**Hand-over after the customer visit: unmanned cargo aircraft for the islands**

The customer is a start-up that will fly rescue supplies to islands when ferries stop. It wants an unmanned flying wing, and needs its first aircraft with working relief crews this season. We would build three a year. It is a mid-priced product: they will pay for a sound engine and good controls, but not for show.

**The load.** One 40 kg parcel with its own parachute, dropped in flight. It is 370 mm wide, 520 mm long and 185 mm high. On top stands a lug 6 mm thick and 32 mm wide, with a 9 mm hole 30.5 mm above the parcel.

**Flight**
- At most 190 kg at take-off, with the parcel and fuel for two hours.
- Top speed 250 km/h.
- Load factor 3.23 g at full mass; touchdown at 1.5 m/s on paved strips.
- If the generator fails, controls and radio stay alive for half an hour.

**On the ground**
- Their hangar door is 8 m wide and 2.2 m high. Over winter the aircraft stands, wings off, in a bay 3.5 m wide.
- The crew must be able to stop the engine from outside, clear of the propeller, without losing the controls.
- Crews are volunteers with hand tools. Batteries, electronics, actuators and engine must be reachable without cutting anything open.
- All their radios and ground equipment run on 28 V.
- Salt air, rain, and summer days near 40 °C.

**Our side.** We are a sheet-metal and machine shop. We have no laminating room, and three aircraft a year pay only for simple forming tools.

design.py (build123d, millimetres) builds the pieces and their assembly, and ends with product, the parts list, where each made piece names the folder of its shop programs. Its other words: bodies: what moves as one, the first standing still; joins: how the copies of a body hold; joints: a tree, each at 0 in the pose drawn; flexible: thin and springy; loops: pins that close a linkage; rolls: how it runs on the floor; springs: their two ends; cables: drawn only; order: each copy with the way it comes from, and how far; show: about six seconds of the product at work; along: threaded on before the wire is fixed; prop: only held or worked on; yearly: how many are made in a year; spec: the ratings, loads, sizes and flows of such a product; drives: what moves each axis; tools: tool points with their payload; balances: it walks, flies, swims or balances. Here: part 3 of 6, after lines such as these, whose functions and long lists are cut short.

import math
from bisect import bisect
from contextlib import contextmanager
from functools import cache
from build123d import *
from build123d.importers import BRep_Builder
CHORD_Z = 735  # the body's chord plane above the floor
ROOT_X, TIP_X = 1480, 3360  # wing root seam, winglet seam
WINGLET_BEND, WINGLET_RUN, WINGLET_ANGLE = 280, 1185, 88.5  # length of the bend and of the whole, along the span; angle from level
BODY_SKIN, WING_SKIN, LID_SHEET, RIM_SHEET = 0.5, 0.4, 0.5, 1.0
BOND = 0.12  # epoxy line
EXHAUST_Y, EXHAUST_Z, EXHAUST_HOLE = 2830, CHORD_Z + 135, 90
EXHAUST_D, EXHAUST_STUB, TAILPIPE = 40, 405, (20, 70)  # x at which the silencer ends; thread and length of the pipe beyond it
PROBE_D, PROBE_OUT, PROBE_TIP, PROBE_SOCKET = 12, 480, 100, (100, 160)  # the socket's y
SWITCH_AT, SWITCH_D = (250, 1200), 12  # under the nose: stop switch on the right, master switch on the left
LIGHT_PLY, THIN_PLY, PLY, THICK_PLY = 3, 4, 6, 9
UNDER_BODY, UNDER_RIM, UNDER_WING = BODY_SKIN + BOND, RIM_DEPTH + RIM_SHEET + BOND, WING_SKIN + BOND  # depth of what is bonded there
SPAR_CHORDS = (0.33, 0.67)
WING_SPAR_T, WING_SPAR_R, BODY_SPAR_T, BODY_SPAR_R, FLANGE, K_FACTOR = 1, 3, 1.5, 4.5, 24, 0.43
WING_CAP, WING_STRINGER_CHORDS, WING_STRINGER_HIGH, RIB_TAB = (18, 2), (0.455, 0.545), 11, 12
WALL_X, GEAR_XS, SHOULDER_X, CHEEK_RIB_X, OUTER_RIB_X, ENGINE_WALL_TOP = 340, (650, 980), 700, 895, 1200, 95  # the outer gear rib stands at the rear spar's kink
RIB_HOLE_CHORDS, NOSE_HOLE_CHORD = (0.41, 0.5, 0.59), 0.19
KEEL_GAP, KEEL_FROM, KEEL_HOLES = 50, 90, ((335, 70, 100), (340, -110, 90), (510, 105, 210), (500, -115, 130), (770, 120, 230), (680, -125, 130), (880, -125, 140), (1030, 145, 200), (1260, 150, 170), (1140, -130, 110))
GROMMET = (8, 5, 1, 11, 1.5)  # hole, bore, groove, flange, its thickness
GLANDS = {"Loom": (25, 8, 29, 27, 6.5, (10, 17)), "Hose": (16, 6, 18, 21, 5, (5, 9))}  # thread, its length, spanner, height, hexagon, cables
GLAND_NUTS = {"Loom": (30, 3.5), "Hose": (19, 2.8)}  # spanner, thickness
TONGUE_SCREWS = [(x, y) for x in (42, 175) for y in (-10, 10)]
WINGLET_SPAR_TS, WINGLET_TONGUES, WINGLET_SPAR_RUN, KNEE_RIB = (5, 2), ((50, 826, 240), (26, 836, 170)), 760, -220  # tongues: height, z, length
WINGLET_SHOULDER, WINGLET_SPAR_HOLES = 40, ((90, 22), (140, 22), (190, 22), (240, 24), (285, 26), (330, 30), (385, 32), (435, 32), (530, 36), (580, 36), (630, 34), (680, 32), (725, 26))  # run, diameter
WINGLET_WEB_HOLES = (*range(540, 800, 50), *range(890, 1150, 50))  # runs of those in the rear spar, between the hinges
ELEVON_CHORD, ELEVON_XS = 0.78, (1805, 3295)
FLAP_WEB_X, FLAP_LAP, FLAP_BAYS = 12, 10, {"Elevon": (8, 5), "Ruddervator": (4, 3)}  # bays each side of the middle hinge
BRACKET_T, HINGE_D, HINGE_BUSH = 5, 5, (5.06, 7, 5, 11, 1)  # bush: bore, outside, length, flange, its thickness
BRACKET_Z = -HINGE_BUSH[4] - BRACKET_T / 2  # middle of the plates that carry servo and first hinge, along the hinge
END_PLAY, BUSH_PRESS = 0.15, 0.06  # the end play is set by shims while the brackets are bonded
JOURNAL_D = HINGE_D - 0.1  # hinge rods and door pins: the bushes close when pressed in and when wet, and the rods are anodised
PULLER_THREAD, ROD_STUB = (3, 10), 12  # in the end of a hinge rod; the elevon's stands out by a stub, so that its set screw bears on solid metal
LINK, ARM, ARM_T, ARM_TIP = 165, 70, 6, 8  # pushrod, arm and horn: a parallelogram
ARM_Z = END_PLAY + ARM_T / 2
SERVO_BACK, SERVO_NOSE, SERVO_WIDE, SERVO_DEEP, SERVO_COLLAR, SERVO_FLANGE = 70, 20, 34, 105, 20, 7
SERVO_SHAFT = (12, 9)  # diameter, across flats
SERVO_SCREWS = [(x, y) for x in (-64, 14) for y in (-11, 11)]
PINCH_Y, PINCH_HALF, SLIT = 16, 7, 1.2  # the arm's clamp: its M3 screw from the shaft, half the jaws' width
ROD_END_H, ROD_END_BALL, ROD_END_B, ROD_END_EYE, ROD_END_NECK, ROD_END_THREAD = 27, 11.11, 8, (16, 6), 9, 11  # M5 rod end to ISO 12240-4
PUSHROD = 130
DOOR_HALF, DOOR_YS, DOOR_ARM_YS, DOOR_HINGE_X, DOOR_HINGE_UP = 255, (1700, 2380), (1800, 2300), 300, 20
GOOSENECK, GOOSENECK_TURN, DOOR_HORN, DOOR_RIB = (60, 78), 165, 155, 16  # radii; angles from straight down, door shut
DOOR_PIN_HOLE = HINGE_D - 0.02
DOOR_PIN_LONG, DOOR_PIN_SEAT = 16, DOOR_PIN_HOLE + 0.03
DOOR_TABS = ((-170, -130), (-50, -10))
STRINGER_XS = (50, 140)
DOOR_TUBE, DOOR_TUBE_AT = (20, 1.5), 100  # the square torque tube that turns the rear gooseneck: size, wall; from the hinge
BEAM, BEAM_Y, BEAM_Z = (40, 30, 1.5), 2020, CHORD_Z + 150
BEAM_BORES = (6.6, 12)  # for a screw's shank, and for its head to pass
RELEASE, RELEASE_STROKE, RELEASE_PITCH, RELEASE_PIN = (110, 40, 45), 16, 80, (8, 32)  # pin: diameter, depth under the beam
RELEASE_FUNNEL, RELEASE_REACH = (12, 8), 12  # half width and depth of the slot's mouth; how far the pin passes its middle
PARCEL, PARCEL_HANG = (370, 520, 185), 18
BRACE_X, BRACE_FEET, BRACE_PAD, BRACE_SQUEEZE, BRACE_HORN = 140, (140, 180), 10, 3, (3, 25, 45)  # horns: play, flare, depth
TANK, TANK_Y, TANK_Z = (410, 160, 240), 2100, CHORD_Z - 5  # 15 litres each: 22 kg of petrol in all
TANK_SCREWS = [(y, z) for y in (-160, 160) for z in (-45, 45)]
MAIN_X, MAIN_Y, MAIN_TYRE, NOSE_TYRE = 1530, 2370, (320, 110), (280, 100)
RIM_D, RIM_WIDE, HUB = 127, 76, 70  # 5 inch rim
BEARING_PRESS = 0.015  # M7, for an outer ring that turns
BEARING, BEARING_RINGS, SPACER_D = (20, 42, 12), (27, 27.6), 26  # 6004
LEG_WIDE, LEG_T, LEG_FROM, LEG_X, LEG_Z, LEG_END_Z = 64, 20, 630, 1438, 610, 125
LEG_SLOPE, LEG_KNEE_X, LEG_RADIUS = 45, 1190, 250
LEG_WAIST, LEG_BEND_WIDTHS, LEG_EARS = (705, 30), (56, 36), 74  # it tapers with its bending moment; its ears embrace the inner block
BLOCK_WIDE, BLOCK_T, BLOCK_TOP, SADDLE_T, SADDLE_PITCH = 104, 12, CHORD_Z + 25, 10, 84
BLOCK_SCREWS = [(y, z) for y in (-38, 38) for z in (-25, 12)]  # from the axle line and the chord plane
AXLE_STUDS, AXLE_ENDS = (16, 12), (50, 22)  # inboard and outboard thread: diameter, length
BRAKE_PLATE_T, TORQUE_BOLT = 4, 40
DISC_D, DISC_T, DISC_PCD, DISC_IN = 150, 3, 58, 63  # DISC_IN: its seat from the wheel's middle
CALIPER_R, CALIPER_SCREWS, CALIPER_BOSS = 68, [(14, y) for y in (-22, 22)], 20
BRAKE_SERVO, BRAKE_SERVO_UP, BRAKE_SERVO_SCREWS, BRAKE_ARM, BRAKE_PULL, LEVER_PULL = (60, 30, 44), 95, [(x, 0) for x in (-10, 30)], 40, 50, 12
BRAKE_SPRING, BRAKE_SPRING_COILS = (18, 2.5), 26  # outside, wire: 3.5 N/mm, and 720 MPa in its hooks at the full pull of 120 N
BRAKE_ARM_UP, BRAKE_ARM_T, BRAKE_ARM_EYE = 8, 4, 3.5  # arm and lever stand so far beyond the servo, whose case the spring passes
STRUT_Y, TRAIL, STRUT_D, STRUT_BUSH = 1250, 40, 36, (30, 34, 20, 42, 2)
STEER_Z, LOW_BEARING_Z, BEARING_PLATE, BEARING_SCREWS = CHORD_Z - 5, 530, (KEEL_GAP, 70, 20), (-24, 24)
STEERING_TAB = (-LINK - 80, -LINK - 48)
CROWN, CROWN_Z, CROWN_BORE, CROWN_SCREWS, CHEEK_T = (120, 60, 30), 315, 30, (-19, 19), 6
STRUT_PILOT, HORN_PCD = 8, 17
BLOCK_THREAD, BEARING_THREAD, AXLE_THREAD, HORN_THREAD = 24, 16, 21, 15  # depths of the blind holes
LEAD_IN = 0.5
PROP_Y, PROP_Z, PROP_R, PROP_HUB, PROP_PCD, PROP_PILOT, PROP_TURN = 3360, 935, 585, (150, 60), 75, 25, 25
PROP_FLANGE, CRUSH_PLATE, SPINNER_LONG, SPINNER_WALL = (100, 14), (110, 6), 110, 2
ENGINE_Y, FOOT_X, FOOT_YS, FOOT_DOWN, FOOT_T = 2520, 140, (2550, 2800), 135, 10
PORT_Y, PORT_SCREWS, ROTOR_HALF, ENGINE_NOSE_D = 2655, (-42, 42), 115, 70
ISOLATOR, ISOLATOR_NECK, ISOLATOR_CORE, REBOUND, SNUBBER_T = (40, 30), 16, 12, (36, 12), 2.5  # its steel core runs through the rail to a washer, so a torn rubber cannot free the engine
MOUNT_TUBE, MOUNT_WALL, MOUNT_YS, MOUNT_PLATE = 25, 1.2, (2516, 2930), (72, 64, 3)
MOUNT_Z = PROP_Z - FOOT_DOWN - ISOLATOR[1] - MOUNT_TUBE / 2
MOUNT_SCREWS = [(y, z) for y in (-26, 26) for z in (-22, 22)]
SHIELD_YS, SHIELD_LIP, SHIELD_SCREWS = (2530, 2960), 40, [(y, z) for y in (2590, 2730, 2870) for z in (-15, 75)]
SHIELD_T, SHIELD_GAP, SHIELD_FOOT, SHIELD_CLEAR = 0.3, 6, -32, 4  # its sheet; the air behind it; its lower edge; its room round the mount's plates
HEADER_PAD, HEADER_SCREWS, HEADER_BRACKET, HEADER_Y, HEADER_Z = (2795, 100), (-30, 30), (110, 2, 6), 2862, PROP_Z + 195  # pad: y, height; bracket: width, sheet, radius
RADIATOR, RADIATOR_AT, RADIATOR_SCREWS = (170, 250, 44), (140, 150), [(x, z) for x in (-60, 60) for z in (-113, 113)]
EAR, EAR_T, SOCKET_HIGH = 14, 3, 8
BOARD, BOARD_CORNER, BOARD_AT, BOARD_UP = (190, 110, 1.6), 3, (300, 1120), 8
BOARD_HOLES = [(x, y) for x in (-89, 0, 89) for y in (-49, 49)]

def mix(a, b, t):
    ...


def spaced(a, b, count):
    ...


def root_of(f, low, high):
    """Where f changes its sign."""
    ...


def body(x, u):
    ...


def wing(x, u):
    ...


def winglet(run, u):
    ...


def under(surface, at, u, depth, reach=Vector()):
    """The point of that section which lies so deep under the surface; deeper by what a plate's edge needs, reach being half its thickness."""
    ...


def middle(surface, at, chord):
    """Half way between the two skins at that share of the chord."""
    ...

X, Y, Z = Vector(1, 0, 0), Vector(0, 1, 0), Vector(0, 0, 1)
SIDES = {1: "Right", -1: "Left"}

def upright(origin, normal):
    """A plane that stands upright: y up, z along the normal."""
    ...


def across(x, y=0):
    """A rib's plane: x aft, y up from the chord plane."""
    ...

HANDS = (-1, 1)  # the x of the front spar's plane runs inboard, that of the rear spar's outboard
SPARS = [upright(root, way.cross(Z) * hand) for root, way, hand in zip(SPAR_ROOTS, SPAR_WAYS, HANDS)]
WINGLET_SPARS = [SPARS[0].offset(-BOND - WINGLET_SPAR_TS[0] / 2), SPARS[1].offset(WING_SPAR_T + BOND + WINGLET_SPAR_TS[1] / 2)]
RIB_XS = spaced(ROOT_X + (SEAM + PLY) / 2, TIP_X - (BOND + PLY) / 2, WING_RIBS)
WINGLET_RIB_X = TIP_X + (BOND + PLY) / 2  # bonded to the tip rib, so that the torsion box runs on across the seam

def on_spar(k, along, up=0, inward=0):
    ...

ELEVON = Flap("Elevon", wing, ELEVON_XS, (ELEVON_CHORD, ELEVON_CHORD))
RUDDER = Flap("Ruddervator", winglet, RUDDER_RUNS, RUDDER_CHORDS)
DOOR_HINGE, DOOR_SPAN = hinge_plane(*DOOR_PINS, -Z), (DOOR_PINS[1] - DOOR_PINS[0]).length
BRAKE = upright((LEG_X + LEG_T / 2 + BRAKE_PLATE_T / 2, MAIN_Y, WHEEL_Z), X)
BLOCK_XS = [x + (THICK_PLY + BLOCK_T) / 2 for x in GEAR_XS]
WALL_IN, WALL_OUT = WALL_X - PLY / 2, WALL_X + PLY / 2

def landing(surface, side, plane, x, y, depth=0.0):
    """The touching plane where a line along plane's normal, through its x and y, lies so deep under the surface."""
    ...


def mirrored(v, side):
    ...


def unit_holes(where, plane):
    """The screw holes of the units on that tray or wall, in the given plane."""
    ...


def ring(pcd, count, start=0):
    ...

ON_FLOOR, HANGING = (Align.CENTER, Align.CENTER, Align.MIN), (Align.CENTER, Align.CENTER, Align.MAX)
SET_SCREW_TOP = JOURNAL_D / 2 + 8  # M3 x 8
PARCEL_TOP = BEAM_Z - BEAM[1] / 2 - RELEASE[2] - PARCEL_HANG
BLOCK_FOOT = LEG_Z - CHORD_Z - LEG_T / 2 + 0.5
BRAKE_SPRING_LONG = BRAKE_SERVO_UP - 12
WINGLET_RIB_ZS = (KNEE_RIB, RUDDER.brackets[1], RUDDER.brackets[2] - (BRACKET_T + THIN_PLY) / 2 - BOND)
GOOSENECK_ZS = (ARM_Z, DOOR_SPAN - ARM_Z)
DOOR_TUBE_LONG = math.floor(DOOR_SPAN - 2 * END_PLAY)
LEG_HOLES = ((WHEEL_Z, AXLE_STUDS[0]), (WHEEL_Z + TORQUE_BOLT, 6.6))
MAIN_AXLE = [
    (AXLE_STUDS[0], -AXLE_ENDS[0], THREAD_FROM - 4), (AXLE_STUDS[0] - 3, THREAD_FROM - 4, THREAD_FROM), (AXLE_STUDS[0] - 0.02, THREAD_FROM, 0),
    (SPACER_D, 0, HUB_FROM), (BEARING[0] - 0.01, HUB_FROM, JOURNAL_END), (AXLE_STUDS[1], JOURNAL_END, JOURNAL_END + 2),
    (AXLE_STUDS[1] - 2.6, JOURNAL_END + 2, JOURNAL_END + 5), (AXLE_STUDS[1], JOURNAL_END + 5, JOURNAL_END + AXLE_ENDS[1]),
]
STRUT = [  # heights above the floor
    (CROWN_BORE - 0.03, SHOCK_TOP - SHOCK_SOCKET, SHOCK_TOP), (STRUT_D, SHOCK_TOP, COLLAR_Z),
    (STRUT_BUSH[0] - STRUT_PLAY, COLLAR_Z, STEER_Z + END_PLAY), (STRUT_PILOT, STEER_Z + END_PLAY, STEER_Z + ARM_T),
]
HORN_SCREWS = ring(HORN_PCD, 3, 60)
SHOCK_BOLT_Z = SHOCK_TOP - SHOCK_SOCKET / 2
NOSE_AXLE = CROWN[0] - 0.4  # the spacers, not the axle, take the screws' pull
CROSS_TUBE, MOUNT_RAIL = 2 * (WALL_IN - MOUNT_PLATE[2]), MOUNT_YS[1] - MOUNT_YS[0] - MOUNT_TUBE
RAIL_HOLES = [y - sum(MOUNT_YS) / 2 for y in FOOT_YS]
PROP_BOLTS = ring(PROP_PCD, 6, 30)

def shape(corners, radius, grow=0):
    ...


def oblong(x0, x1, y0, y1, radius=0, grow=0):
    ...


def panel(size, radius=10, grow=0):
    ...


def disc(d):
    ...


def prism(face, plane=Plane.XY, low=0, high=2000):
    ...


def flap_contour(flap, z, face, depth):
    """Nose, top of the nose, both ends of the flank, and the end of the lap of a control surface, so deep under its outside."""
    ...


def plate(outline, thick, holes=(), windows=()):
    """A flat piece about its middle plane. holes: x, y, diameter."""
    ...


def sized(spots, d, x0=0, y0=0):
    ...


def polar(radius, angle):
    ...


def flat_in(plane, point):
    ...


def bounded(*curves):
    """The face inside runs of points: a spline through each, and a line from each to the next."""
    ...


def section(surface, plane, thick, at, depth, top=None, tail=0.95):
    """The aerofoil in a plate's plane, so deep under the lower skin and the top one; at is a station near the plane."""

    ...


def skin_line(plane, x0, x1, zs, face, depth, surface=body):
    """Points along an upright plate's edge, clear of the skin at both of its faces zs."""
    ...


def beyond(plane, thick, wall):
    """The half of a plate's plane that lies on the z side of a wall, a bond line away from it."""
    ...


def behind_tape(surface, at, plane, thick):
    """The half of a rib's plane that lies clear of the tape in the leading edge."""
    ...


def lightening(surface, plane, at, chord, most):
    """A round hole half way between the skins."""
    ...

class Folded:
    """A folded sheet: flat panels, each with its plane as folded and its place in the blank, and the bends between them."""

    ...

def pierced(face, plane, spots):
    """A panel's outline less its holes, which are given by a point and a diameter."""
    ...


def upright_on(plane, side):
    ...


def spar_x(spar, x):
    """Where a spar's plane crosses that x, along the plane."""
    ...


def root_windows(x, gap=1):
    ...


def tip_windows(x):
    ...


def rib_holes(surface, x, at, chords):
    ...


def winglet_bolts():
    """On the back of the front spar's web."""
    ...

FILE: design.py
def wing_spar(k, side):
    """A tapered C that opens into the wing box, with a slot for the tabs of each rib."""
    web = upright_on(SPARS[k], side)
    reach = [z * SPARS[k].z_dir.X for z in (0, FLANGE + 1)]
    ends = (RIB_XS[0] + PLY / 2 + 0.5 - min(reach), RIB_XS[-1] - PLY / 2 - 0.5 - max(reach))
    sheet = Folded(web, WING_SPAR_T, WING_SPAR_R)
    x0, x1 = sorted(spar_x(web, side * x) for x in ends)
    corners = [flat_in(web, p) for face in (1, -1) for p in sheet.flange(sheet.panels[0], web, x0, x1, face, wing, UNDER_WING - BOND / 2)]
    slots = []
    for x in RIB_XS[1:-1]:
        edges = [spar_x(web.offset(z), side * (x + way * (LIGHT_PLY / 2 + BOND))) for z in (0, WING_SPAR_T) for way in (-1, 1)]
        level, half = middle(wing, x, SPAR_CHORDS[k]).Z - web.origin.Z, RIB_TAB / (1 + k) + BOND
        slots.append(oblong(min(edges), max(edges), level - half, level + half))
    found = [(on_spar(k, *spot), 6.6) for spot in TONGUE_SCREWS] + [(point, 5.5) for point in winglet_bolts() if k == 0]
    for x in () if k else [mix(a, b, t) for a, b in zip(RIB_XS[1:-2], RIB_XS[2:-1]) for t in (0.2, 0.5, 0.8)]:
        found.append((middle(wing, x, SPAR_CHORDS[k]), lightening(wing, across(x), x, SPAR_CHORDS[k], 50)[2]))
    sheet.panels[0]["face"] = pierced(shape(corners[::-1], 0) - slots, web, [(mirrored(point, side), d) for point, d in found])
    return sheet


def make_wing_spar(k, side):
    return wing_spar(k, side).part()


@cache
def wing_caps():
    """The length of the front spar's caps, and their planes inside its flanges."""
    sheet = wing_spar(0, 1)
    planes = [Plane(flange["plane"].location * Pos(bend["long"] / 2, WING_CAP[0] / 2 + 1, WING_SPAR_T + BOND + WING_CAP[1] / 2)) for flange, bend in zip(sheet.panels[1:], sheet.bends)]
    return math.floor(min(bend["long"] for bend in sheet.bends)) - 2, planes


def make_wing_cap():
    return plate(panel((wing_caps()[0], WING_CAP[0]), 0), WING_CAP[1])


def stringer_plane(k):
    """Upright, through a straight line of the upper skin."""
    a, b = (Vector(wing(x, math.sqrt(WING_STRINGER_CHORDS[k]))) for x in (ROOT_X, TIP_X))
    return upright(a, Vector(b.X - a.X, b.Y - a.Y).normalized().cross(Z))


def stringer_top(k, x0, x1):
    plane = stringer_plane(k)
    return skin_line(plane, spar_x(plane, x0), spar_x(plane, x1), (-LIGHT_PLY / 2, LIGHT_PLY / 2), 1, UNDER_WING - BOND / 2, wing)


def make_wing_stringer(k):
    top = [flat_in(stringer_plane(k), p) for p in stringer_top(k, RIB_XS[0] + PLY, RIB_XS[-1] - PLY)[::4]]
    return plate(bounded([p - Y * WING_STRINGER_HIGH for p in top], top[::-1]), LIGHT_PLY)


def stringer_notches(plane, thick):
    """Where the stringers cross a rib or the servo plate."""
    notches = []
    for k in (0, 1):
        line = stringer_plane(k)
        x = root_of(lambda x: plane.to_local_coords(line.from_local_coords((spar_x(line, x), 0))).Z, ROOT_X, TIP_X)
        top = flat_in(plane, stringer_top(k, x, x)[0])
        sides = [beyond(plane, thick + 1, face.offset(LIGHT_PLY / 2)) for face in (line, -line)]
        notches.append(Pos(top) * oblong(-20, 20, -WING_STRINGER_HIGH - 0.5, 20) - sides)
    return notches


def rib_tab(x, k, low, high, wall):
    """It passes the web of spar k, between those heights over its middle, and ends a bond line short of what lies on the wall's other side."""
    centre = flat_in(across(x), middle(wing, x, SPAR_CHORDS[k]))
    return Pos(centre) * oblong(-12, 12, low, high) - beyond(across(x), LIGHT_PLY, wall.offset(-2 * BOND))


def wing_section(x, depth=UNDER_WING, thick=LIGHT_PLY):
    return section(wing, across(x), thick, x, depth) & behind_tape(wing, x, across(x), thick)


def make_wing_end_rib(k):
    """The root rib is bonded onto both tongues and keeps them from twisting the webs; the room beside them is filled with thickened epoxy."""
    x = RIB_XS[k]
    found = rib_holes(wing, x, x, (NOSE_HOLE_CHORD, *RIB_HOLE_CHORDS))
    if not k:
        hinge = flat_in(across(x), middle(wing, x, ELEVON_CHORD))
        found.append((hinge.X, hinge.Y, 14))  # the hinge rod goes in and out through it
    return plate(wing_section(x, thick=PLY), PLY, found, tip_windows(x) if k else root_windows(x, BOND))


def make_nose_rib(k):
    x = RIB_XS[k]
    outline = (wing_section(x) & beyond(across(x), LIGHT_PLY, -SPARS[0])) + rib_tab(x, 0, -RIB_TAB, -BOND, SPARS[0].offset(WING_SPAR_T))
    return plate(outline, LIGHT_PLY, rib_holes(wing, x, x, (0.12, 0.23)))


def make_box_rib(k):
    """Its ends step down into the two spars."""
    x = RIB_XS[k]
    inside = [beyond(across(x), LIGHT_PLY, SPARS[0].offset(z)) & beyond(across(x), LIGHT_PLY, SPARS[1].offset(z)) for z in (WING_SPAR_T, FLANGE + 1)]
    outline = (wing_section(x, UNDER_WING + WING_SPAR_T + WING_SPAR_R + 1) & inside[0]) + (wing_section(x) & inside[1])
    outline += [rib_tab(x, 0, BOND, RIB_TAB, -SPARS[0]), rib_tab(x, 1, -RIB_TAB / 2, RIB_TAB / 2, -SPARS[1])]
    return plate(outline, LIGHT_PLY, rib_holes(wing, x, x, RIB_HOLE_CHORDS), stringer_notches(across(x), LIGHT_PLY))


def make_winglet_spar(k):
    """It follows the bend, bonded to both skins, and runs out gently into a tongue that lies on the wing's spar."""
    plane, thick, (high, level, long) = WINGLET_SPARS[k], WINGLET_SPAR_TS[k], WINGLET_TONGUES[k]

    def point(run, face):
        def at(u):
            return under(winglet, run, face * u, UNDER_WING - BOND / 3, plane.z_dir * thick / 2)

        return flat_in(plane, at(root_of(lambda u: plane.to_local_coords(at(u)).Z, 0.15, 0.95)))

    runs = spaced(WINGLET_SHOULDER, WINGLET_BEND, 15) + spaced(WINGLET_BEND, WINGLET_RUN - 12 if k else WINGLET_SPAR_RUN, 24)[1:]
    outer, inner = [point(run, -1) for run in runs], [point(run, 1) for run in reversed(runs)]
    root, end = spar_x(plane, WINGLET_RIB_X + PLY), spar_x(plane, TIP_X) - HANDS[k] * long
    tongue = [[Vector(x, level - plane.origin.Z + up)] for x, up in ((root, high / 2), (end, 0.4 * high), (end, -0.4 * high), (root, -high / 2))]
    found = [(flat_in(plane, bolt), 5.5) for bolt in winglet_bolts()] + [((point(run, 1) + point(run, -1)) / 2, d) for run, d in WINGLET_SPAR_HOLES] if k == 0 else []
    found += [((point(run, 1) + point(run, -1)) / 2, 18) for run in WINGLET_WEB_HOLES if k]
    return plate(bounded(outer, inner, *tongue), thick, [(p.X, p.Y, d) for p, d in found])

def make_winglet_root_rib():
    x, run = WINGLET_RIB_X, WINGLET_RIB_X - TIP_X
    outline = section(winglet, across(x), PLY, run, UNDER_WING) & behind_tape(winglet, run, across(x), PLY)
    return plate(outline, PLY, rib_holes(winglet, x, run, (NOSE_HOLE_CHORD, *RIB_HOLE_CHORDS)), tip_windows(x))


def fixed_section(flap, z, thick, *walls):
    """The wing or winglet square to a hinge, so far along it, cut by walls."""
    plane = flap.plane.offset(z)
    face = section(flap.surface, plane, thick, flap.station(z), UNDER_WING - BOND / 3)
    for wall in walls:
        face &= beyond(plane, thick, wall)
    return face


def winglet_wall(k, way):
    """That face of a winglet spar which looks into the box (1) or out of it (-1)."""
    return (WINGLET_SPARS[k] if way > 0 else -WINGLET_SPARS[k]).offset(WINGLET_SPAR_TS[k] / 2)


def make_winglet_rib(k):
    """The one at the end of the bend, the middle one and the top one."""
    z = WINGLET_RIB_ZS[k]
    walls = ([winglet_wall(0, 1), winglet_wall(1, 1)], [winglet_wall(1, 1)], [Plane(RUDDER.plane.origin - RUDDER.plane.x_dir * 16, z_dir=-RUDDER.plane.x_dir)])[k]
    found = [(-170, 0, 26)] if k < 2 else []
    outline = fixed_section(RUDDER, z, THIN_PLY, *walls)
    return plate(outline & behind_tape(winglet, RUDDER.station(z), RUDDER.plane.offset(z), THIN_PLY) if k == 1 else outline, THIN_PLY, found)


# ---- Hinges and linkages
def servo_holes(x=-LINK, way=1):
    return [(x, 0, SERVO_COLLAR + 0.4), *((x + way * dx, dy, 4) for dx, dy in SERVO_SCREWS)]  # M4


def make_servo_plate(flap):
    if flap is RUDDER:
        outline = fixed_section(flap, BRACKET_Z, BRACKET_T, winglet_wall(0, 1), winglet_wall(1, 1))
    else:
        outline = fixed_section(flap, BRACKET_Z, BRACKET_T, SPARS[1].offset(FLANGE + 2)) & oblong(-LINK - SERVO_BACK - 14, 0, -100, 100)
        outline -= stringer_notches(flap.plane.offset(BRACKET_Z), BRACKET_T) + [oblong(-LINK - 56, -LINK - 18, -30, 22, 8), oblong(-LINK + 24, -LINK + 44, -28, 26, 8)]
    return plate(outline, BRACKET_T, servo_holes())


def make_hinge_bracket(flap, k):
    """The first and the last close the fixed part beside the surface; on the winglet the last is its cap. All three are bonded with the hinge rod through their bushes."""
    z, bush = flap.brackets[k], [(0, 0, HINGE_BUSH[1])]
    if flap is RUDDER and k == 2:
        return plate(section(winglet, flap.plane.offset(z), 0, WINGLET_RUN, 0, tail=0.985), BRACKET_T, bush)
    outline = fixed_section(flap, z, BRACKET_T, winglet_wall(1, -1) if flap is RUDDER else -SPARS[1])
    if k == 1:
        neck = -flap.radius(z) - 4
        outline &= shape([(-200, -60), (neck, -60), (neck, -12), (0, -8), (0, 8), (neck, 12), (neck, 60), (-200, 60)], 0) + disc(16)
    return plate(outline, BRACKET_T, bush)


def flap_section(flap, z, depth, short):
    """It ends so far short of the lap."""
    upper, lower = ([Vector(p.X, p.Y) for p in flap_contour(flap, z, face, depth)] for face in (1, -1))
    ends = [side[3] + (side[2] - side[3]).normalized() * short for side in (lower, upper)]
    nose = Edge.make_three_point_arc(upper[2], upper[0], lower[2])
    return Face(Wire([nose, *Wire.make_polygon([lower[2], *ends, upper[2]], close=False).edges()]))


def web_slot():
    """Half of a halving joint with the web."""
    return oblong(FLAP_WEB_X - LIGHT_PLY / 2 - BOND, FLAP_WEB_X + LIGHT_PLY / 2 + BOND, -BOND, 60)


def make_flap_rib(flap, k):
    return plate(flap_section(flap, flap.ribs[k], UNDER_WING, 12), THIN_PLY, [(0, 0, HINGE_D)], [web_slot()] if k == 1 else [])


def make_flap_former(flap, k):
    return plate(flap_section(flap, flap.formers[k], UNDER_WING, 12), LIGHT_PLY, [(0, 0, HINGE_D + 3)], [web_slot()])


def make_flap_web(flap):
    """x along the hinge. It runs from end rib to end rib, and its slots space the formers."""

    def edge(z, face):
        _, _, flank, heel, _ = flap_contour(flap, z, face, UNDER_WING - BOND / 2)
        return Vector(z, mix(flank.Y, heel.Y, (FLAP_WEB_X + LIGHT_PLY / 2 - flank.X) / (heel.X - flank.X)))

    zs = spaced(flap.ribs[0] + THIN_PLY / 2 + BOND, flap.ribs[2] - THIN_PLY / 2 - BOND, 7)
    crossing = [(flap.ribs[1], THIN_PLY), *((z, LIGHT_PLY) for z in flap.formers)]
    slots = [oblong(z - thick / 2 - BOND, z + thick / 2 + BOND, -60, BOND) for z, thick in crossing]
    return plate(bounded([edge(z, -1) for z in zs], [edge(z, 1) for z in reversed(zs)]), LIGHT_PLY, windows=slots)


def lever(hub, angle=0):
    """The outline of an arm or horn."""
    with BuildSketch() as sketch:
        slant = math.degrees(math.acos((hub - ARM_TIP) / ARM))
        Polygon(*[polar(hub, angle - slant), polar(ARM, angle) + polar(ARM_TIP, angle - slant), polar(ARM, angle) + polar(ARM_TIP, angle + slant), polar(hub, angle + slant)], align=None)
        Circle(hub)
        with Locations(polar(ARM, angle)):
            Circle(ARM_TIP)
    return sketch.sketch


def make_horn(flap):
    """The end rib of a surface; a set screw from the side opposite the horn holds the hinge rod."""
    radius = flap.radius(ARM_Z)
    with BuildPart() as part:
        tail = flap.tail(ARM_Z)
        pockets = [(t * tail.X, t * tail.Y, round(1.1 * radius * (1 - t))) for t in (0.22, 0.42) if flap is ELEVON]
        add(plate(flap_section(flap, ARM_Z, 0, 10) + lever(12, -90), ARM_T, [(0, 0, HINGE_D), (0, -ARM, 5), *pockets]))
        with Locations(Location((0, 0, 0), (-90, 0, 0))):
            Cylinder(1.5, radius + 1, align=ON_FLOOR, mode=Mode.SUBTRACT)  # M3
        with Locations(Location((0, SET_SCREW_TOP, 0), (-90, 0, 0))):
            Cylinder(1.7, radius, align=ON_FLOOR, mode=Mode.SUBTRACT)
    return part.part


def double_d(grow=0):
    return disc(SERVO_SHAFT[0] + grow) & panel((SERVO_SHAFT[1] + grow, 40), 0)


def make_servo_arm():
    """Slit, and pinched onto the shaft's flats by a screw that a driver reaches along the arm."""
    outline = lever(13) + oblong(-PINCH_HALF, PINCH_HALF, 0, PINCH_Y + 5, 1.5)
    with BuildPart() as part:
        add(plate(outline, ARM_T, [(ARM, 0, 5)], [double_d(0.1), oblong(-SLIT / 2, SLIT / 2, 0, 40)]))
        for way, d in ((1, 3.4), (-1, 3)):  # clearance, M3
            with Locations(Location((0, PINCH_Y, 0), (0, 90 * way, 0))):
                Cylinder(d / 2, PINCH_HALF, align=ON_FLOOR, mode=Mode.SUBTRACT)
    return part.part


def make_hinge_rod(flap):
    with BuildPart() as part:
        Cylinder(JOURNAL_D / 2, hinge_rod_length(flap), align=ON_FLOOR)
        chamfer(part.edges().filter_by(GeomType.CIRCLE), LEAD_IN)
        with Locations((0, 0, hinge_rod_length(flap))):
            Cylinder(PULLER_THREAD[0] / 2, PULLER_THREAD[1], align=HANGING, mode=Mode.SUBTRACT)
    return part.part


def hinge_rod_length(flap):
    return round(flap.long - 2 * BRACKET_Z + BRACKET_T - 1) + (flap is ELEVON) * ROD_STUB


# ---- Cargo bay
def make_door_bracket(k):
    """The front one carries the servo too. Their tabs are bonded into the bay wall."""
    wall, tabs = DOOR_HINGE_X - WALL_IN + BOND, DOOR_TABS[k:]
    top = tabs[0][0] - (22 if k == 0 else 10)
    outline = shape([(top, wall), (10, wall), (10, 8), (-10, 12), (-80, 20), (top, 20)] if k == 0 else [(top, wall), (10, wall), (10, 8), (-8, 10)], 4)
    outline += [oblong(*tab, wall - PLY, wall + 5) for tab in tabs]
    return plate(outline, BRACKET_T, [(0, 0, HINGE_BUSH[1]), *(servo_holes(way=-1) if k == 0 else [])])


def door_foot(k, y):
    """The door's inside under a gooseneck, so far from the hinge."""
    plane = DOOR_HINGE.offset(GOOSENECK_ZS[k])
    sight = Plane(plane.origin, plane.y_dir, plane.x_dir)
    return Vector(min(flat_in(plane, landing(body, -1, sight, y, z, LID_SHEET + BOND).origin).X for z in (-ARM_T / 2, ARM_T / 2)), y)


def door_tube_centre():
    half = DOOR_TUBE[0] / 2
    return Vector(min(door_foot(k, DOOR_TUBE_AT - half).X for k in (0, 1)) - half - 5, DOOR_TUBE_AT)


def make_gooseneck(k):
    """A rib of the door that curls round the edge of the opening to the hinge, keyed on the torque tube; the front one takes the pushrod."""
    (inner, outer), (size, wall), tube = GOOSENECK, DOOR_TUBE, Pos(door_tube_centre())
    foot = [door_foot(k, y) for y in spaced(inner - 6, DOOR_HINGE_X - 14, 12)]
    rib = bounded(foot, [p - X * DOOR_RIB for p in reversed(foot)]) + tube * oblong(-size / 2 - 6, size / 2, -size / 2 - 8, size / 2 + 8, 4)
    curl = (disc(2 * outer) - disc(2 * inner)) & shape([(0, 0), polar(200, 74), polar(200, 120), polar(200, GOOSENECK_TURN)], 0)
    arm = disc(18) + (Rot(0, 0, GOOSENECK_TURN) * oblong(0, outer + 1, -9, 9) & disc(2 * outer))
    found = [(0, 0, DOOR_PIN_HOLE)] + ([(*tuple(polar(ARM, DOOR_HORN))[:2], 5)] if k == 0 else [])
    return plate(rib + curl + arm, ARM_T, found, [tube * panel((size + 2 * BOND,) * 2, 2 * wall)])


def make_door_pin():
    """Its first half runs in the bush; the other is pressed into the gooseneck."""
    journal, seat, half = JOURNAL_D / 2, DOOR_PIN_SEAT / 2, DOOR_PIN_LONG / 2
    with BuildPart() as part:
        with BuildSketch(Plane.XZ):
            Polygon((0, 0), (journal, 0), (journal, half), (seat, half + LEAD_IN), (seat, DOOR_PIN_LONG), (0, DOOR_PIN_LONG), align=None)
        revolve(axis=Axis.Z)
        chamfer(part.faces().filter_by(Plane.XY).edges(), LEAD_IN)
    return part.part


def make_door_tube():
    size, wall = DOOR_TUBE
    return box_tube(size, size, wall, DOOR_TUBE_LONG)


def make_stringer(k):
    """From gooseneck to gooseneck."""
    plane = across(STRINGER_XS[k])
    foot = [flat_in(plane, p) for p in skin_line(plane, DOOR_ARM_YS[0] - 20, DOOR_ARM_YS[1] + 20, (-THIN_PLY / 2, THIN_PLY / 2), -1, LID_SHEET + BOND)]
    ends = [beyond(plane, THIN_PLY, wall) for wall in (DOOR_HINGE.offset(END_PLAY + ARM_T), -DOOR_HINGE.offset(DOOR_SPAN - END_PLAY - ARM_T))]
    return plate(bounded(foot, [p + Y * DOOR_RIB for p in reversed(foot)]) & ends[0] & ends[1], THIN_PLY)


def box_tube(wide, high, wall, long, holes=(), bores=(0, 0)):
    """Along x. bores: through both walls, and through the upper one for a screw's head, so that the tube is not crushed."""
    with BuildPart() as part:
        with BuildSketch(Plane.YZ.offset(-long / 2)):
            RectangleRounded(wide, high, 2 * wall)
            RectangleRounded(wide - 2 * wall, high - 2 * wall, wall, mode=Mode.SUBTRACT)
        extrude(amount=long)
        for x in holes:
            with Locations((x, 0)):
                Cylinder(bores[0] / 2, high, mode=Mode.SUBTRACT)
                Cylinder(bores[1] / 2, high, align=ON_FLOOR, mode=Mode.SUBTRACT)
    return part.part


def make_beam():
    return box_tube(*BEAM, 2 * WALL_OUT, (-RELEASE_PITCH / 2, RELEASE_PITCH / 2), BEAM_BORES)


def make_sway_brace():
    """Bonded under the beam. Its horns guide the rising parcel's lug to the slot, and the pads on its feet keep it from swinging on the pin."""
    (heel, toe), (play, flare, deep), top, level = BRACE_FEET, BRACE_HORN, PARCEL_TOP - CHORD_Z, BEAM_Z - CHORD_Z
    foot, end = top + BRACE_PAD - BRACE_SQUEEZE, PARCEL[1] / 2 + play
    horn = [(end, foot), (end, top - 10), (end + flare, top - deep), (end + flare + 12, top - deep), (end + flare - 5, foot + 22)]
    half = [(heel - 30, foot + 20), (heel - 5, foot), *horn, (toe, foot + 32), (45, level + BEAM[1] / 2)]
    seat = oblong(-BEAM[0] / 2 - BOND, BEAM[0] / 2 + BOND, level - BEAM[1] / 2 - BOND, level + BEAM[1])
    return plate(shape(half + [(-x, y) for x, y in reversed(half)], 3), PLY, windows=[seat])


# ---- Landing gear
def leg_path():
    """The middle of the leg, in x and z, before its corners are rounded."""
    drop = (LEG_X - LEG_KNEE_X) * math.tan(math.radians(LEG_SLOPE))
    return [(LEG_FROM, LEG_Z), (LEG_KNEE_X, LEG_Z), (LEG_X, LEG_Z - drop), (LEG_X, LEG_END_Z)]


def leg():
    """A leaf spring of plate, rolled twice; its cut edges are dressed smooth before rolling."""
    path, angles, (knee, ankle) = leg_path(), (LEG_SLOPE, 90 - LEG_SLOPE), LEG_BEND_WIDTHS
    backs = [0, *(LEG_RADIUS * math.tan(math.radians(angle / 2)) for angle in angles), 0]
    straights = [math.dist(a, b) - backs[k] - backs[k + 1] for k, (a, b) in enumerate(zip(path, path[1:]))]
    sheet, end = Folded(Plane.XY.offset(LEG_Z - LEG_T / 2), LEG_T, LEG_RADIUS - LEG_T / 2, 0.5), LEG_FROM + straights[0]
    before, after = (BLOCK_XS[0] + k * (BLOCK_T / 2 + 0.4) for k in (-1, 1))
    ears = [(LEG_FROM, LEG_EARS - 20), (before - 10, LEG_EARS), (before, LEG_EARS), (before, LEG_WIDE), (after, LEG_WIDE), (after, LEG_EARS), (after + 10, LEG_EARS)]
    edge = [*ears, LEG_WAIST, *((BLOCK_XS[1] + k * 18, LEG_WIDE) for k in (-1, 1)), (end, knee)]
    sheet.panels[0]["face"] = shape([(x, -wide / 2) for x, wide in edge] + [(x, wide / 2) for x, wide in reversed(edge)], 0)
    thigh = sheet.fold(sheet.panels[0], Vector(end, knee / 2), Vector(end, -knee / 2), -angles[0])
    narrow = [((knee + k * ankle) / 2, straights[1]) for k in (-1, 1)]
    thigh["face"] = shape([(0, 0), (knee, 0), *reversed(narrow)], 0)
    sheet.fold(thigh, *(thigh["plane"].from_local_coords(p) for p in narrow), -angles[1])["face"] = oblong(0, ankle, 0, straights[2])
    return sheet


def make_leg():
    with BuildPart() as part:
        add(leg().part())
        for z, d in LEG_HOLES:
            with Locations(Location((LEG_X, 0, z), (0, 90, 0))):
                Cylinder(d / 2, LEG_T, mode=Mode.SUBTRACT)
    return part.part


def make_gear_block():
    """About the axle line and the chord plane. It stands half a millimetre short of the saddle, which so grips the leg."""
    level = LEG_Z - CHORD_Z
    seat = oblong(-LEG_WIDE / 2 - 0.4, LEG_WIDE / 2 + 0.4, level - LEG_T, level + LEG_T / 2)
    outline = oblong(-BLOCK_WIDE / 2, BLOCK_WIDE / 2, BLOCK_FOOT, BLOCK_TOP - CHORD_Z, 2)
    with BuildPart() as part:
        add(plate(outline, BLOCK_T, sized(BLOCK_SCREWS, 6.6), [seat, oblong(-29, 29, level + 36, 8, 24)]))
        with Locations([Location((k * SADDLE_PITCH / 2, BLOCK_FOOT, 0), (-90, 0, 0)) for k in (-1, 1)]):
            Cylinder(4, BLOCK_THREAD, align=ON_FLOOR, mode=Mode.SUBTRACT)  # M8
    return part.part


def make_saddle():
    return plate(panel((BLOCK_WIDE + 4, 26), 6), SADDLE_T, sized([(-SADDLE_PITCH / 2, 0), (SADDLE_PITCH / 2, 0)], 9))


def shaft(steps, bore=0):
    """Turned along z from (diameter, from, to) steps, with a lead-in where it grows from an end."""
    with BuildPart() as part:
        with BuildSketch(Plane.XZ):
            points = [(bore / 2, steps[0][1])]
            for k, (d, a, b) in enumerate(steps):
                points += [(d / 2 - LEAD_IN, a), (d / 2, a + LEAD_IN)] if all(step[0] < d - 0.1 for step in steps[:k]) else [(d / 2, a)]
                points += [(d / 2, b - LEAD_IN), (d / 2 - LEAD_IN, b)] if all(step[0] < d - 0.1 for step in steps[k + 1 :]) else [(d / 2, b)]
            Polygon(*points, (bore / 2, steps[-1][2]), align=None)
        revolve(axis=Axis.Z)
    return part.part


def make_main_axle():
    return shaft(MAIN_AXLE)


def make_spacer(long):
    return shaft([(SPACER_D, 0, long)], BEARING[0] + 0.2)


def make_brake_plate():
    back, top = CALIPER_R + 48, BRAKE_SERVO_UP + 20
    outline = shape([(-20, -22), (CALIPER_R - 10, -34), (CALIPER_R + 26, -34), (CALIPER_R + 26, 50), (back, top - 40), (back, top), (CALIPER_R - 22, top), (-20, TORQUE_BOLT + 10)], 8)
    found = [(0, 0, AXLE_STUDS[0] + 0.2), (0, TORQUE_BOLT, 6.6), (CALIPER_R - 10, 56, 26), *sized(CALIPER_SCREWS, 6.6, CALIPER_R), *sized(BRAKE_SERVO_SCREWS, 4.5, CALIPER_R, BRAKE_SERVO_UP)]
    half = CALIPER_BOSS / 2 + 0.5
    return plate(outline, BRAKE_PLATE_T, found, [oblong(CALIPER_R - half, 2 * CALIPER_R, -half, half, half - 0.1)])


def make_brake_disc():
    return plate(disc(DISC_D), DISC_T, [(0, 0, BEARING[1] + 2), *sized(ring(DISC_PCD, 6), 5.5), *sized(ring(88, 6, 30), 28), *sized(ring(132, 12), 6)])


def make_strut():
    with BuildPart() as part:
        add(shaft(STRUT))
        with Locations(Location((0, 0, SHOCK_BOLT_Z), (90, 0, 0))):
            Cylinder(3.05, STRUT_D, mode=Mode.SUBTRACT)
        with Locations([(x, y, STRUT[-1][1]) for x, y in HORN_SCREWS]):
            Cylinder(2, HORN_THREAD, align=HANGING, mode=Mode.SUBTRACT)  # M4
    return part.part


def side_holes(half, ys, d, deep):
    """Tapped holes in both ends of a block, along x."""
    return [Solid.make_cylinder(d / 2, deep, Plane((side * half, y, 0), z_dir=(-side, 0, 0))) for side in SIDES for y in ys]


def bored_block(size, bore):
    with BuildPart() as part:
        Box(*size)
        chamfer(part.edges().filter_by(Axis.Z), 2)
        Cylinder(bore / 2, size[2], mode=Mode.SUBTRACT)
        chamfer(part.edges().filter_by(GeomType.CIRCLE).sort_by(Axis.Z)[-1], LEAD_IN)
    return part.part


def make_bearing_plate():
    with BuildPart() as part:
        add(bored_block(BEARING_PLATE, STRUT_BUSH[1]))
        add(side_holes(KEEL_GAP / 2, BEARING_SCREWS, 5, BEARING_THREAD), mode=Mode.SUBTRACT)
    return part.part


def make_crown():
    with BuildPart() as part:
        add(bored_block(CROWN, CROWN_BORE))
        add(side_holes(CROWN[0] / 2, CROWN_SCREWS, 8, AXLE_THREAD), mode=Mode.SUBTRACT)
        Cylinder(3.05, CROWN[1], rotation=(90, 0, 0), mode=Mode.SUBTRACT)
    return part.part


def make_fork_cheek():
    """About the steering axis and the crown's middle."""
    half, down = CROWN[1] / 2 + 2, NOSE_TYRE[0] / 2 - CROWN_Z
    outline = shape([(-half, CROWN[2] / 2), (-half, -CROWN[2] / 2), (TRAIL - 16, down - 18), (TRAIL + 20, down - 18), (half, CROWN[2] / 2)], 8)
    return plate(outline, CHEEK_T, [*sized([(y, 0) for y in CROWN_SCREWS], 9), (TRAIL, down, 8.4)])


def make_nose_axle():
    with BuildPart() as part:
        add(shaft([(BEARING[0] - 0.01, 0, NOSE_AXLE)]))
        with Locations(Pos(), Location((0, 0, NOSE_AXLE), (180, 0, 0))):
            Cylinder(4, AXLE_THREAD, align=ON_FLOOR, mode=Mode.SUBTRACT)  # M8
    return part.part


def make_steering_horn():
    return plate(lever(17), ARM_T, [(0, 0, STRUT_PILOT + 0.1), (ARM, 0, 5), *sized(HORN_SCREWS, 4.5)])


def make_steering_plate():
    half = KEEL_GAP / 2 - BOND
    outline = oblong(STEERING_TAB[0] - 6, -LINK + 24, -half, half, 2) + oblong(*STEERING_TAB, -half - PLY, half + PLY)
    return plate(outline, BRACKET_T, servo_holes())


def make_probe_socket():
    with BuildPart() as part:
        Box(KEEL_GAP - 2 * BOND, 36, PROBE_SOCKET[1] - PROBE_SOCKET[0], align=ON_FLOOR)
        Cylinder(PROBE_D / 2 + 0.1, 200, mode=Mode.SUBTRACT)
        chamfer(part.edges().filter_by(GeomType.CIRCLE), 1)
        with GridLocations(30, 0, 2, 1):
            Box(10, 26, 200, mode=Mode.SUBTRACT)
    return part.part


# ---- Engine mount and spinner
def make_cross_tube():
    return box_tube(MOUNT_TUBE, MOUNT_TUBE, MOUNT_WALL, CROSS_TUBE)


def make_mount_rail():
    return box_tube(MOUNT_TUBE, MOUNT_TUBE, MOUNT_WALL, MOUNT_RAIL, RAIL_HOLES, (ISOLATOR_NECK, ISOLATOR_NECK))


def heat_shield():
    """Between the silencer and the right engine wall, on spacers, with a lip over the wall's top."""
    sheet, top = Folded(across(WALL_IN - SHIELD_GAP - SHIELD_T), SHIELD_T, 0.8), ENGINE_WALL_TOP + 3
    wall, notches = sheet.panels[0], [Pos(y, MOUNT_Z - CHORD_Z) * oblong(-MOUNT_PLATE[0] / 2, MOUNT_PLATE[0] / 2, -100, MOUNT_PLATE[1] / 2, 6, SHIELD_CLEAR) for y in MOUNT_YS]
    wall["face"] = oblong(*SHIELD_YS, SHIELD_FOOT, top) - notches - [Pos(spot) * disc(4.5) for spot in SHIELD_SCREWS]
    sheet.fold(wall, *(wall["plane"].from_local_coords((y, top)) for y in SHIELD_YS), 90)["face"] = oblong(0, SHIELD_YS[1] - SHIELD_YS[0], 0, SHIELD_LIP)
    return sheet


def make_heat_shield():
    return heat_shield().part()


def header_bracket():
    """A Z that stands on the engine's pad and carries the header tank."""
    (y, up), (wide, thick, radius), half = HEADER_PAD, HEADER_BRACKET, HEADER_BRACKET[0] / 2
    sheet, heel = Folded(Plane.XY.offset(PROP_Z + up), thick, radius), y + 16
    sheet.panels[0]["face"] = oblong(-half, half, y - 14, heel) - [Pos(x, y) * disc(6.6) for x in HEADER_SCREWS]
    high = HEADER_Z - PROP_Z - up - 2 * (radius + thick)
    web = sheet.fold(sheet.panels[0], Vector(-half, heel), Vector(half, heel), 90)
    web["face"] = oblong(0, wide, 0, high) - oblong(25, wide - 25, 14, high - 14, 12)
    shelf = sheet.fold(web, *(web["plane"].from_local_coords((x, high)) for x in (0, wide)), -90)
    long = HEADER_Y + 15 - shelf["plane"].origin.Y
    shelf["face"] = pierced(oblong(0, wide, 0, long), shelf["plane"], [(Vector(*spot, HEADER_Z), 4.5) for spot in unit_holes("header bracket", Plane.XY)])
    return sheet


def make_header_bracket():
    return header_bracket().part()


def make_mount_plate():
    wide, high, thick = MOUNT_PLATE
    scallops = [(k * wide / 2, 0, 26) for k in (-1, 1)] + [(0, k * high / 2, 28) for k in (-1, 1)]
    return plate(panel((wide, high), 6), thick, [(0, 0, 8), *sized(MOUNT_SCREWS, 6.6), *scallops])


def make_crush_plate():
    return plate(disc(CRUSH_PLATE[0]), CRUSH_PLATE[1], [(0, 0, 6), *sized(PROP_BOLTS, 8.4)])


def make_spinner():
    """It stands on the crush plate by a hollow post, and its skirt reaches down to the hub."""
    radius, skirt, wall = PROP_HUB[0] / 2 - 4, 0.5 - CRUSH_PLATE[1], SPINNER_WALL
    with BuildPart() as part:
        with BuildSketch(Plane.XZ):
            with BuildLine():
                ThreePointArc((radius, skirt), (0.72 * radius, 0.55 * SPINNER_LONG), (7, SPINNER_LONG))
                Polyline((7, SPINNER_LONG), (7, 8), (3.3, 8), (3.3, 0), (7 + wall, 0), (7 + wall, SPINNER_LONG - 2 * wall))
                ThreePointArc((7 + wall, SPINNER_LONG - 2 * wall), (0.72 * radius - wall, 0.55 * SPINNER_LONG - 1), (radius - wall, skirt))
                Line((radius - wall, skirt), (radius, skirt))
            make_face()
        revolve(axis=Axis.Z)
    return part.part


def make_power_board():
    with BuildPart() as part:
        with Locations((0, 0, BOARD[2] / 2)):
            add(plate(panel(BOARD[:2], BOARD_CORNER), BOARD[2], sized(BOARD_HOLES, 4.3)))
    return part.part


# ---- Standard parts
CAP_HEADS = {3: (5.5, 2.5), 4: (7, 3), 5: (8.5, 4), 6: (10, 5), 8: (13, 6)}  # ISO 4762: head, key
BUTTON_HEADS = {4: (7.6, 2.2, 2.5), 5: (9.5, 2.75, 3), 6: (10.5, 3.3, 4), 8: (14, 4.4, 5)}  # ISO 7380: head, height, key
LOCK_NUTS = {4: (7, 3.2, 5), 5: (8, 4.7, 6.2), 6: (10, 5.2, 7), 12: (18, 10.8, 14.4), 16: (24, 14.8, 19.6)}  # ISO 10511: across flats, hexagon, height
THIN_NUTS = {5: (8, 2.5), 8: (13, 4), 12: (18, 6), 16: (24, 8)}  # ISO 4035
WASHERS = {5: (5.3, 10, 1), 6: (6.4, 12, 1.6), 8: (8.4, 16, 1.6), 12: (13, 24, 2.5), 16: (17, 30, 3)}  # ISO 7089
PITCHES = {4: 0.7, 5: 0.8, 6: 1, 8: 1.25, 12: 1.75, 16: 2, 40: 1.5}
INSERT = (5, 6)  # heat-set, M4
ANCHOR_NUT = (16, 1, 7, 6)  # flange, its thickness, barrel, height


def hexagon(flats, low, high):
    with BuildPart() as part:
        with BuildSketch(Plane.XY.offset(low)):
            RegularPolygon(flats / 2, 6, major_radius=False)
        extrude(amount=high - low)
    return part.part


def rounds(*steps, bore=0):
    """Cylinders along z, each as diameter, from, to."""
    with BuildPart() as part:
        for d, low, high in steps:
            with Locations((0, 0, low)):
                Cylinder(d / 2, high - low, align=ON_FLOOR)
        if bore:
            Cylinder(bore / 2, 4000, mode=Mode.SUBTRACT)
    return part.part


def make_cap_screw(d, long):
    head, key = CAP_HEADS[d]
    with BuildPart() as part:
        add(rounds((head, 0, d), (d, -long, 0)))
        add(hexagon(key, d / 2, d), mode=Mode.SUBTRACT)
    return part.part


def make_button_screw(d, long):
    head, high, key = BUTTON_HEADS[d]
    with BuildPart() as part:
        add(rounds((head, 0, 0.15 * high), (d, -long, 0)))
        with Locations((0, 0, 0.15 * high)):
            Cone(head / 2, 0.7 * key, 0.85 * high, align=ON_FLOOR)
        add(hexagon(key, 0.4 * high, high), mode=Mode.SUBTRACT)
    return part.part


def make_tapping_screw():
    return rounds((5.5, 0, 2.4), (2.9, -9.5, 0))


def make_set_screw():
    return rounds((3, -8, 0))


def make_lock_nut(d):
    flats, body_high, high = LOCK_NUTS[d]
    with BuildPart() as part:
        add([hexagon(flats, 0, body_high), rounds((0.9 * flats, body_high, high))])
        Cylinder(d / 2, 3 * high, mode=Mode.SUBTRACT)
    return part.part


def make_thin_nut(d):
    flats, high = THIN_NUTS[d]
    with BuildPart() as part:
        add(hexagon(flats, 0, high))
        Cylinder(d / 2, 3 * high, mode=Mode.SUBTRACT)
    return part.part


def make_clinch_nut():
    return rounds((7.9, 0, 2), (5.4, -0.9, 0), bore=4)


def make_insert():
    return rounds((INSERT[0], -INSERT[1], 0), bore=4)


def make_anchor_nut():
    flange, thick, barrel, high = ANCHOR_NUT
    return rounds((flange, 0, thick), (barrel, thick, high), bore=4)


def make_gland(name):
    """Its hexagon seats on z = 0; body, seal and dome nut are one solid."""
    d, thread, flats, high, base, (_, bore) = GLANDS[name]
    with BuildPart() as gland:
        add([rounds((d, -thread, 0), (0.95 * flats, 0, high)), hexagon(flats, 0, base), hexagon(flats, base + 1, 0.64 * high)])
        fillet(gland.edges().sort_by(Axis.Z)[-1], 0.15 * flats)
        Cylinder(bore / 2, 4 * high, mode=Mode.SUBTRACT)
    return gland.part


def make_gland_nut(name):
    flats, thick = GLAND_NUTS[name]
    with BuildPart() as nut:
        add(hexagon(flats, 0, thick))
        Cylinder(GLANDS[name][0] / 2, 4 * thick, mode=Mode.SUBTRACT)
    return nut.part


def make_grommet():
    """The sheet lies in its groove, about z = 0."""
    hole, bore, groove, flange, lip = GROMMET
    with BuildPart() as grommet:
        with Locations(*[(0, 0, side * (groove + lip) / 2) for side in SIDES]):
            Cylinder(flange / 2, lip)
        fillet(grommet.edges(), 0.4 * lip)
        Cylinder(hole / 2, groove)
        Cylinder(bore / 2, groove + 2 * lip, mode=Mode.SUBTRACT)
        fillet(grommet.edges().filter_by(GeomType.CIRCLE).filter_by(lambda edge: abs(edge.radius - bore / 2) < 0.01), 0.2 * lip)
    return grommet.part


def make_washer(bore, outside, thick):
    return rounds((outside, 0, thick), bore=bore)


def make_pushrod():
    return rounds((5, -PUSHROD, 0))


def make_round_spacer(long):
    return rounds((8, 0, long), bore=4.3)


def make_bush(bore, outside, long, flange, thick):
    return rounds((flange, 0, thick), (outside + BUSH_PRESS, thick - long, 0), bore=bore)


def make_bearing_ring(outer):
    return rounds((BEARING[1], 0, BEARING[2]), bore=BEARING_RINGS[1]) if outer else rounds((BEARING_RINGS[0], 0, BEARING[2]), bore=BEARING[0])


def make_rod_end():
    """The ball's bore runs along y, the shank down z."""
    with BuildPart() as part:
        Cylinder(ROD_END_EYE[0] / 2, ROD_END_EYE[1], rotation=(90, 0, 0))
        add([rounds((ROD_END_NECK, -ROD_END_H, -7)), hexagon(ROD_END_NECK, -ROD_END_H, 4 - ROD_END_H)])
        add(rounds((5, -ROD_END_H, ROD_END_THREAD - ROD_END_H)), mode=Mode.SUBTRACT)
        Sphere(ROD_END_BALL / 2 + 0.03, mode=Mode.SUBTRACT)
    return part.part


def make_rod_end_ball():
    with BuildPart() as part:
        Sphere(ROD_END_BALL / 2)
        Box(ROD_END_BALL, ROD_END_B, ROD_END_BALL, mode=Mode.INTERSECT)
        Cylinder(2.5, ROD_END_B, rotation=(90, 0, 0), mode=Mode.SUBTRACT)
    return part.part


def make_switch():
    with BuildPart() as part:
        with Locations((0, 0, 2)):
            Box(33, 19, 27, align=ON_FLOOR)
        add([rounds((16, 0, 2), (6, -29, -12)), rod(*SWITCH_BUSH)])
    return part.part


# ---- Bought units
def block(x0, x1, y0, y1, z0, z1, radius=0):
    return prism(oblong(x0, x1, y0, y1, radius), Plane.XY, z0, z1)


def rod(d, a, b):
    a, b = Vector(a), Vector(b)
    return Solid.make_cylinder(d / 2, (b - a).length, Plane(a, z_dir=b - a))

def tapped(spots, d, face, deep):
    """Blind holes along z from that face: for the model, and for the list of threads."""
    return [(d, (x, y, face), (x, y, face + deep)) for x, y in spots]


def solid_unit(solids, threads=(), hollows=()):
    with BuildPart() as part:
        add(solids)
        for cutter in [*hollows, *(rod(*thread) for thread in threads)]:
            add(cutter, mode=Mode.SUBTRACT)
    return part.part


FOOT_SPOTS = [(side * FOOT_X, y) for side in SIDES for y in FOOT_YS]
FLANGE_Y = PROP_Y - PROP_HUB[1] / 2
SHAFT_TOP = BRACKET_T + HINGE_BUSH[4] + END_PLAY  # the shoulder of a servo's shaft, from its face
THREADS = {
    "Anchor nut M4": tapped([(0, 0)], 4, 0, ANCHOR_NUT[3]),
    "Brake servo": tapped(BRAKE_SERVO_SCREWS, 4, 0, 11),
    "Caliper": tapped(CALIPER_SCREWS, 6, 0, 11),
    "Main wheel rim": tapped(ring(DISC_PCD, 6), 5, -DISC_IN, 14),
    "Fuel tank": tapped(TANK_SCREWS, 6, 0, 14),
    "Release": tapped([(k * RELEASE_PITCH / 2, 0) for k in (-1, 1)], 6, 0, -14),
    "Radiator": tapped(RADIATOR_SCREWS, 5, 0, 14),
    "Isolator": tapped([(0, 0)], 8, -MOUNT_TUBE - REBOUND[1], 16) + tapped([(0, 0)], 8, ISOLATOR[1], -12),
    "Tailpipe": tapped([(0, 0)], EXHAUST_D, -TAILPIPE[0], TAILPIPE[0]),
    "Engine": [(6, (side * ROTOR_HALF, PORT_Y + y - ENGINE_Y, 0), (side * (ROTOR_HALF - 16), PORT_Y + y - ENGINE_Y, 0)) for side in SIDES for y in PORT_SCREWS]
    + tapped([(x, HEADER_PAD[0] - ENGINE_Y) for x in HEADER_SCREWS], 6, HEADER_PAD[1], -14),
    "Engine shaft": tapped(PROP_BOLTS, 8, 0, -PROP_FLANGE[1]),
    "Rod end": tapped([(0, 0)], 5, -ROD_END_H, ROD_END_THREAD),
}
STUD = (8, (0, 0, 0), (0, 0, -12))  # of lamps and aerials
SWITCH_BUSH = (SWITCH_D, *STUD[1:])
BULKHEAD = (16, (0, 0, 0), (0, 0, -18))  # of plugs, couplings and the camera
EXHAUST_END = Vector(EXHAUST_Y - PORT_Y, EXHAUST_Z - PROP_Z, EXHAUST_STUB - ROTOR_HALF)


def make_servo_case():
    """Its corners are fluted down to the flange, so that its screws are undone from behind, through the lid."""
    case = block(-SERVO_BACK, SERVO_NOSE, -SERVO_WIDE / 2, SERVO_WIDE / 2, -SERVO_DEEP, 0, 5)
    socket = rod(14, (-SERVO_BACK / 2, 0, -SERVO_DEEP), (-SERVO_BACK / 2, 0, -SERVO_DEEP - SOCKET_HIGH))
    flutes = [block(x - 6.5, x + 6.5, y - 6.5, y + 6.5, -SERVO_DEEP, -SERVO_FLANGE) for x, y in SERVO_SCREWS]
    bores = [rod(4.5, (x, y, -SERVO_FLANGE), (x, y, 0)) for x, y in SERVO_SCREWS]
    return solid_unit([case, socket, rounds((SERVO_COLLAR, 0, 4))], hollows=[*flutes, *bores, rounds((SERVO_SHAFT[0] + 0.1, -20.1, 4))])


def make_servo_output():
    return solid_unit([rounds((SERVO_SHAFT[0], -20, SHAFT_TOP)), prism(double_d(), Plane.XY, SHAFT_TOP, SHAFT_TOP + ARM_T)])


def make_brake_servo():
    long, wide, high = BRAKE_SERVO
    return solid_unit([block(-20, long - 20, -wide / 2, wide / 2, 0, high, 3)], THREADS["Brake servo"], [rounds((8.1, high - 12.1, high))])


def crank(low):
    """A shaft with an arm that lies beyond the brake servo's top."""
    high = BRAKE_SERVO[2] + BRAKE_ARM_UP
    return solid_unit([rounds((8, low, high)), block(-6, BRAKE_ARM + 6, -6, 6, high, high + BRAKE_ARM_T, 5.9)], hollows=[rod(BRAKE_ARM_EYE, (BRAKE_ARM, 0, 0), (BRAKE_ARM, 0, 2 * high))])


def make_brake_servo_arm():
    return crank(BRAKE_SERVO[2] - 12)


def make_brake_lever():
    return crank(BRAKE_SERVO[2] - 22)


def make_caliper():
    """z outboard from the brake plate, x away from the axle."""
    seat, boss = MAIN_X - DISC_IN - BRAKE.origin.X - BRAKE_PLATE_T / 2, -BRAKE_PLATE_T - BRAKE_SERVO[2]
    slot = block(-20, DISC_D / 2 - CALIPER_R + 2, -40, 40, seat - DISC_T - 0.3, seat + 0.3)
    return solid_unit([block(-12, 24, -30, 30, 0, 22, 6), rounds((CALIPER_BOSS, boss, 0))], THREADS["Caliper"], [slot, rounds((8.1, boss, boss + 22.1))])


def make_brake_spring():
    """Its hooks, in the servo's arm and the caliper's lever, are not drawn"""
    outside, wire = BRAKE_SPRING
    return rounds((outside, 0, BRAKE_SPRING_LONG), bore=outside - 2 * wire)


def make_tyre(d, wide):
    seat, bead = RIM_D / 2, RIM_WIDE / 2 - 2
    flank = [(mix(seat + 7, d / 2, r), mix(0, wide / 2, w)) for r, w in ((0.15, 0.87), (0.45, 1), (0.76, 0.88), (0.95, 0.46))]
    with BuildPart() as part:
        with BuildSketch(Plane.XZ):
            with BuildLine():
                Spline((seat + 7, bead), *flank, (d / 2, 0), *[(r, -z) for r, z in reversed(flank)], (seat + 7, -bead))
                Polyline((seat + 7, -bead), (seat, -bead), (seat, bead), (seat + 7, bead))
            make_face()
            with Locations([(d / 2, k * wide / 8) for k in (-1, 1)]):
                Rectangle(10, 4, mode=Mode.SUBTRACT)  # tread grooves
        revolve(axis=Axis.Z)
    return part.part


def make_rim(braked):
    seat, bead, half, bore = RIM_D / 2, RIM_WIDE / 2 - 2, HUB / 2, (BEARING[1] - BEARING_PRESS) / 2
    outline = [(seat, bead), (seat + 6.5, bead), (seat + 6.5, bead + 2), (seat - 3, bead + 2), (seat - 3, 3), (27, 3), (27, half), (bore + LEAD_IN, half), (bore, half - LEAD_IN), (bore, half - BEARING[2]), (18, half - BEARING[2])]
    with BuildPart() as part:
        with BuildSketch(Plane.XZ):
            Polygon(*outline, *[(r, -z) for r, z in reversed(outline)], align=None)
        revolve(axis=Axis.Z)
        if braked:
            add(rounds((70, -DISC_IN, -half), bore=BEARING[1] + 2))
            add([rod(*thread) for thread in THREADS["Main wheel rim"]], mode=Mode.SUBTRACT)
    return part.part


def make_fuel_tank():
    """z outboard from the bay wall, x aft; it lies either way up, so it has two necks: the vented cap goes on the upper one, the outlet in the lower."""
    long, high, wide = TANK
    necks = [rod(44, (0, 0, wide / 2), (0, k * (high / 2 + 14), wide / 2)) for k in (-1, 1)]
    return solid_unit([block(-long / 2, long / 2, -high / 2, high / 2, 0, wide, 14), *necks], THREADS["Fuel tank"])


def make_release():
    """It hangs from z = 0; the parcel's lug rises into its slot through a funnel."""
    (long, wide, high), (pin, down) = RELEASE, RELEASE_PIN
    bore = rod(pin + 0.1, (-RELEASE_REACH - 0.1, 0, -down), (30.1 + RELEASE_STROKE, 0, -down))
    half = [(RELEASE_FUNNEL[0], -high), (3.3, RELEASE_FUNNEL[1] - high), (3.3, 18 - down)]
    slot = prism(shape(half + [(-x, z) for x, z in reversed(half)], 0), Plane.XZ, -wide, wide)
    return solid_unit([block(-long / 2, long / 2, -wide / 2, wide / 2, -high, 0, 4)], THREADS["Release"], [slot, bore])


def make_release_pin():
    pin, down = RELEASE_PIN
    nose = Solid.make_cone(pin / 4, pin / 2, 4, Plane((-RELEASE_REACH, 0, -down), z_dir=X))
    return solid_unit([nose, rod(pin, (4 - RELEASE_REACH, 0, -down), (30, 0, -down))])


def make_brace_pad():
    heel, toe = BRACE_FEET
    return solid_unit([block(-BRACE_PAD / 2, BRACE_PAD / 2, (heel - toe) / 2, (toe - heel) / 2, -BRACE_PAD, 0)])


def make_fuel_coupling():
    return rounds((16, -18, 0), (24, 0, 6), (20, 6, 26), bore=6)
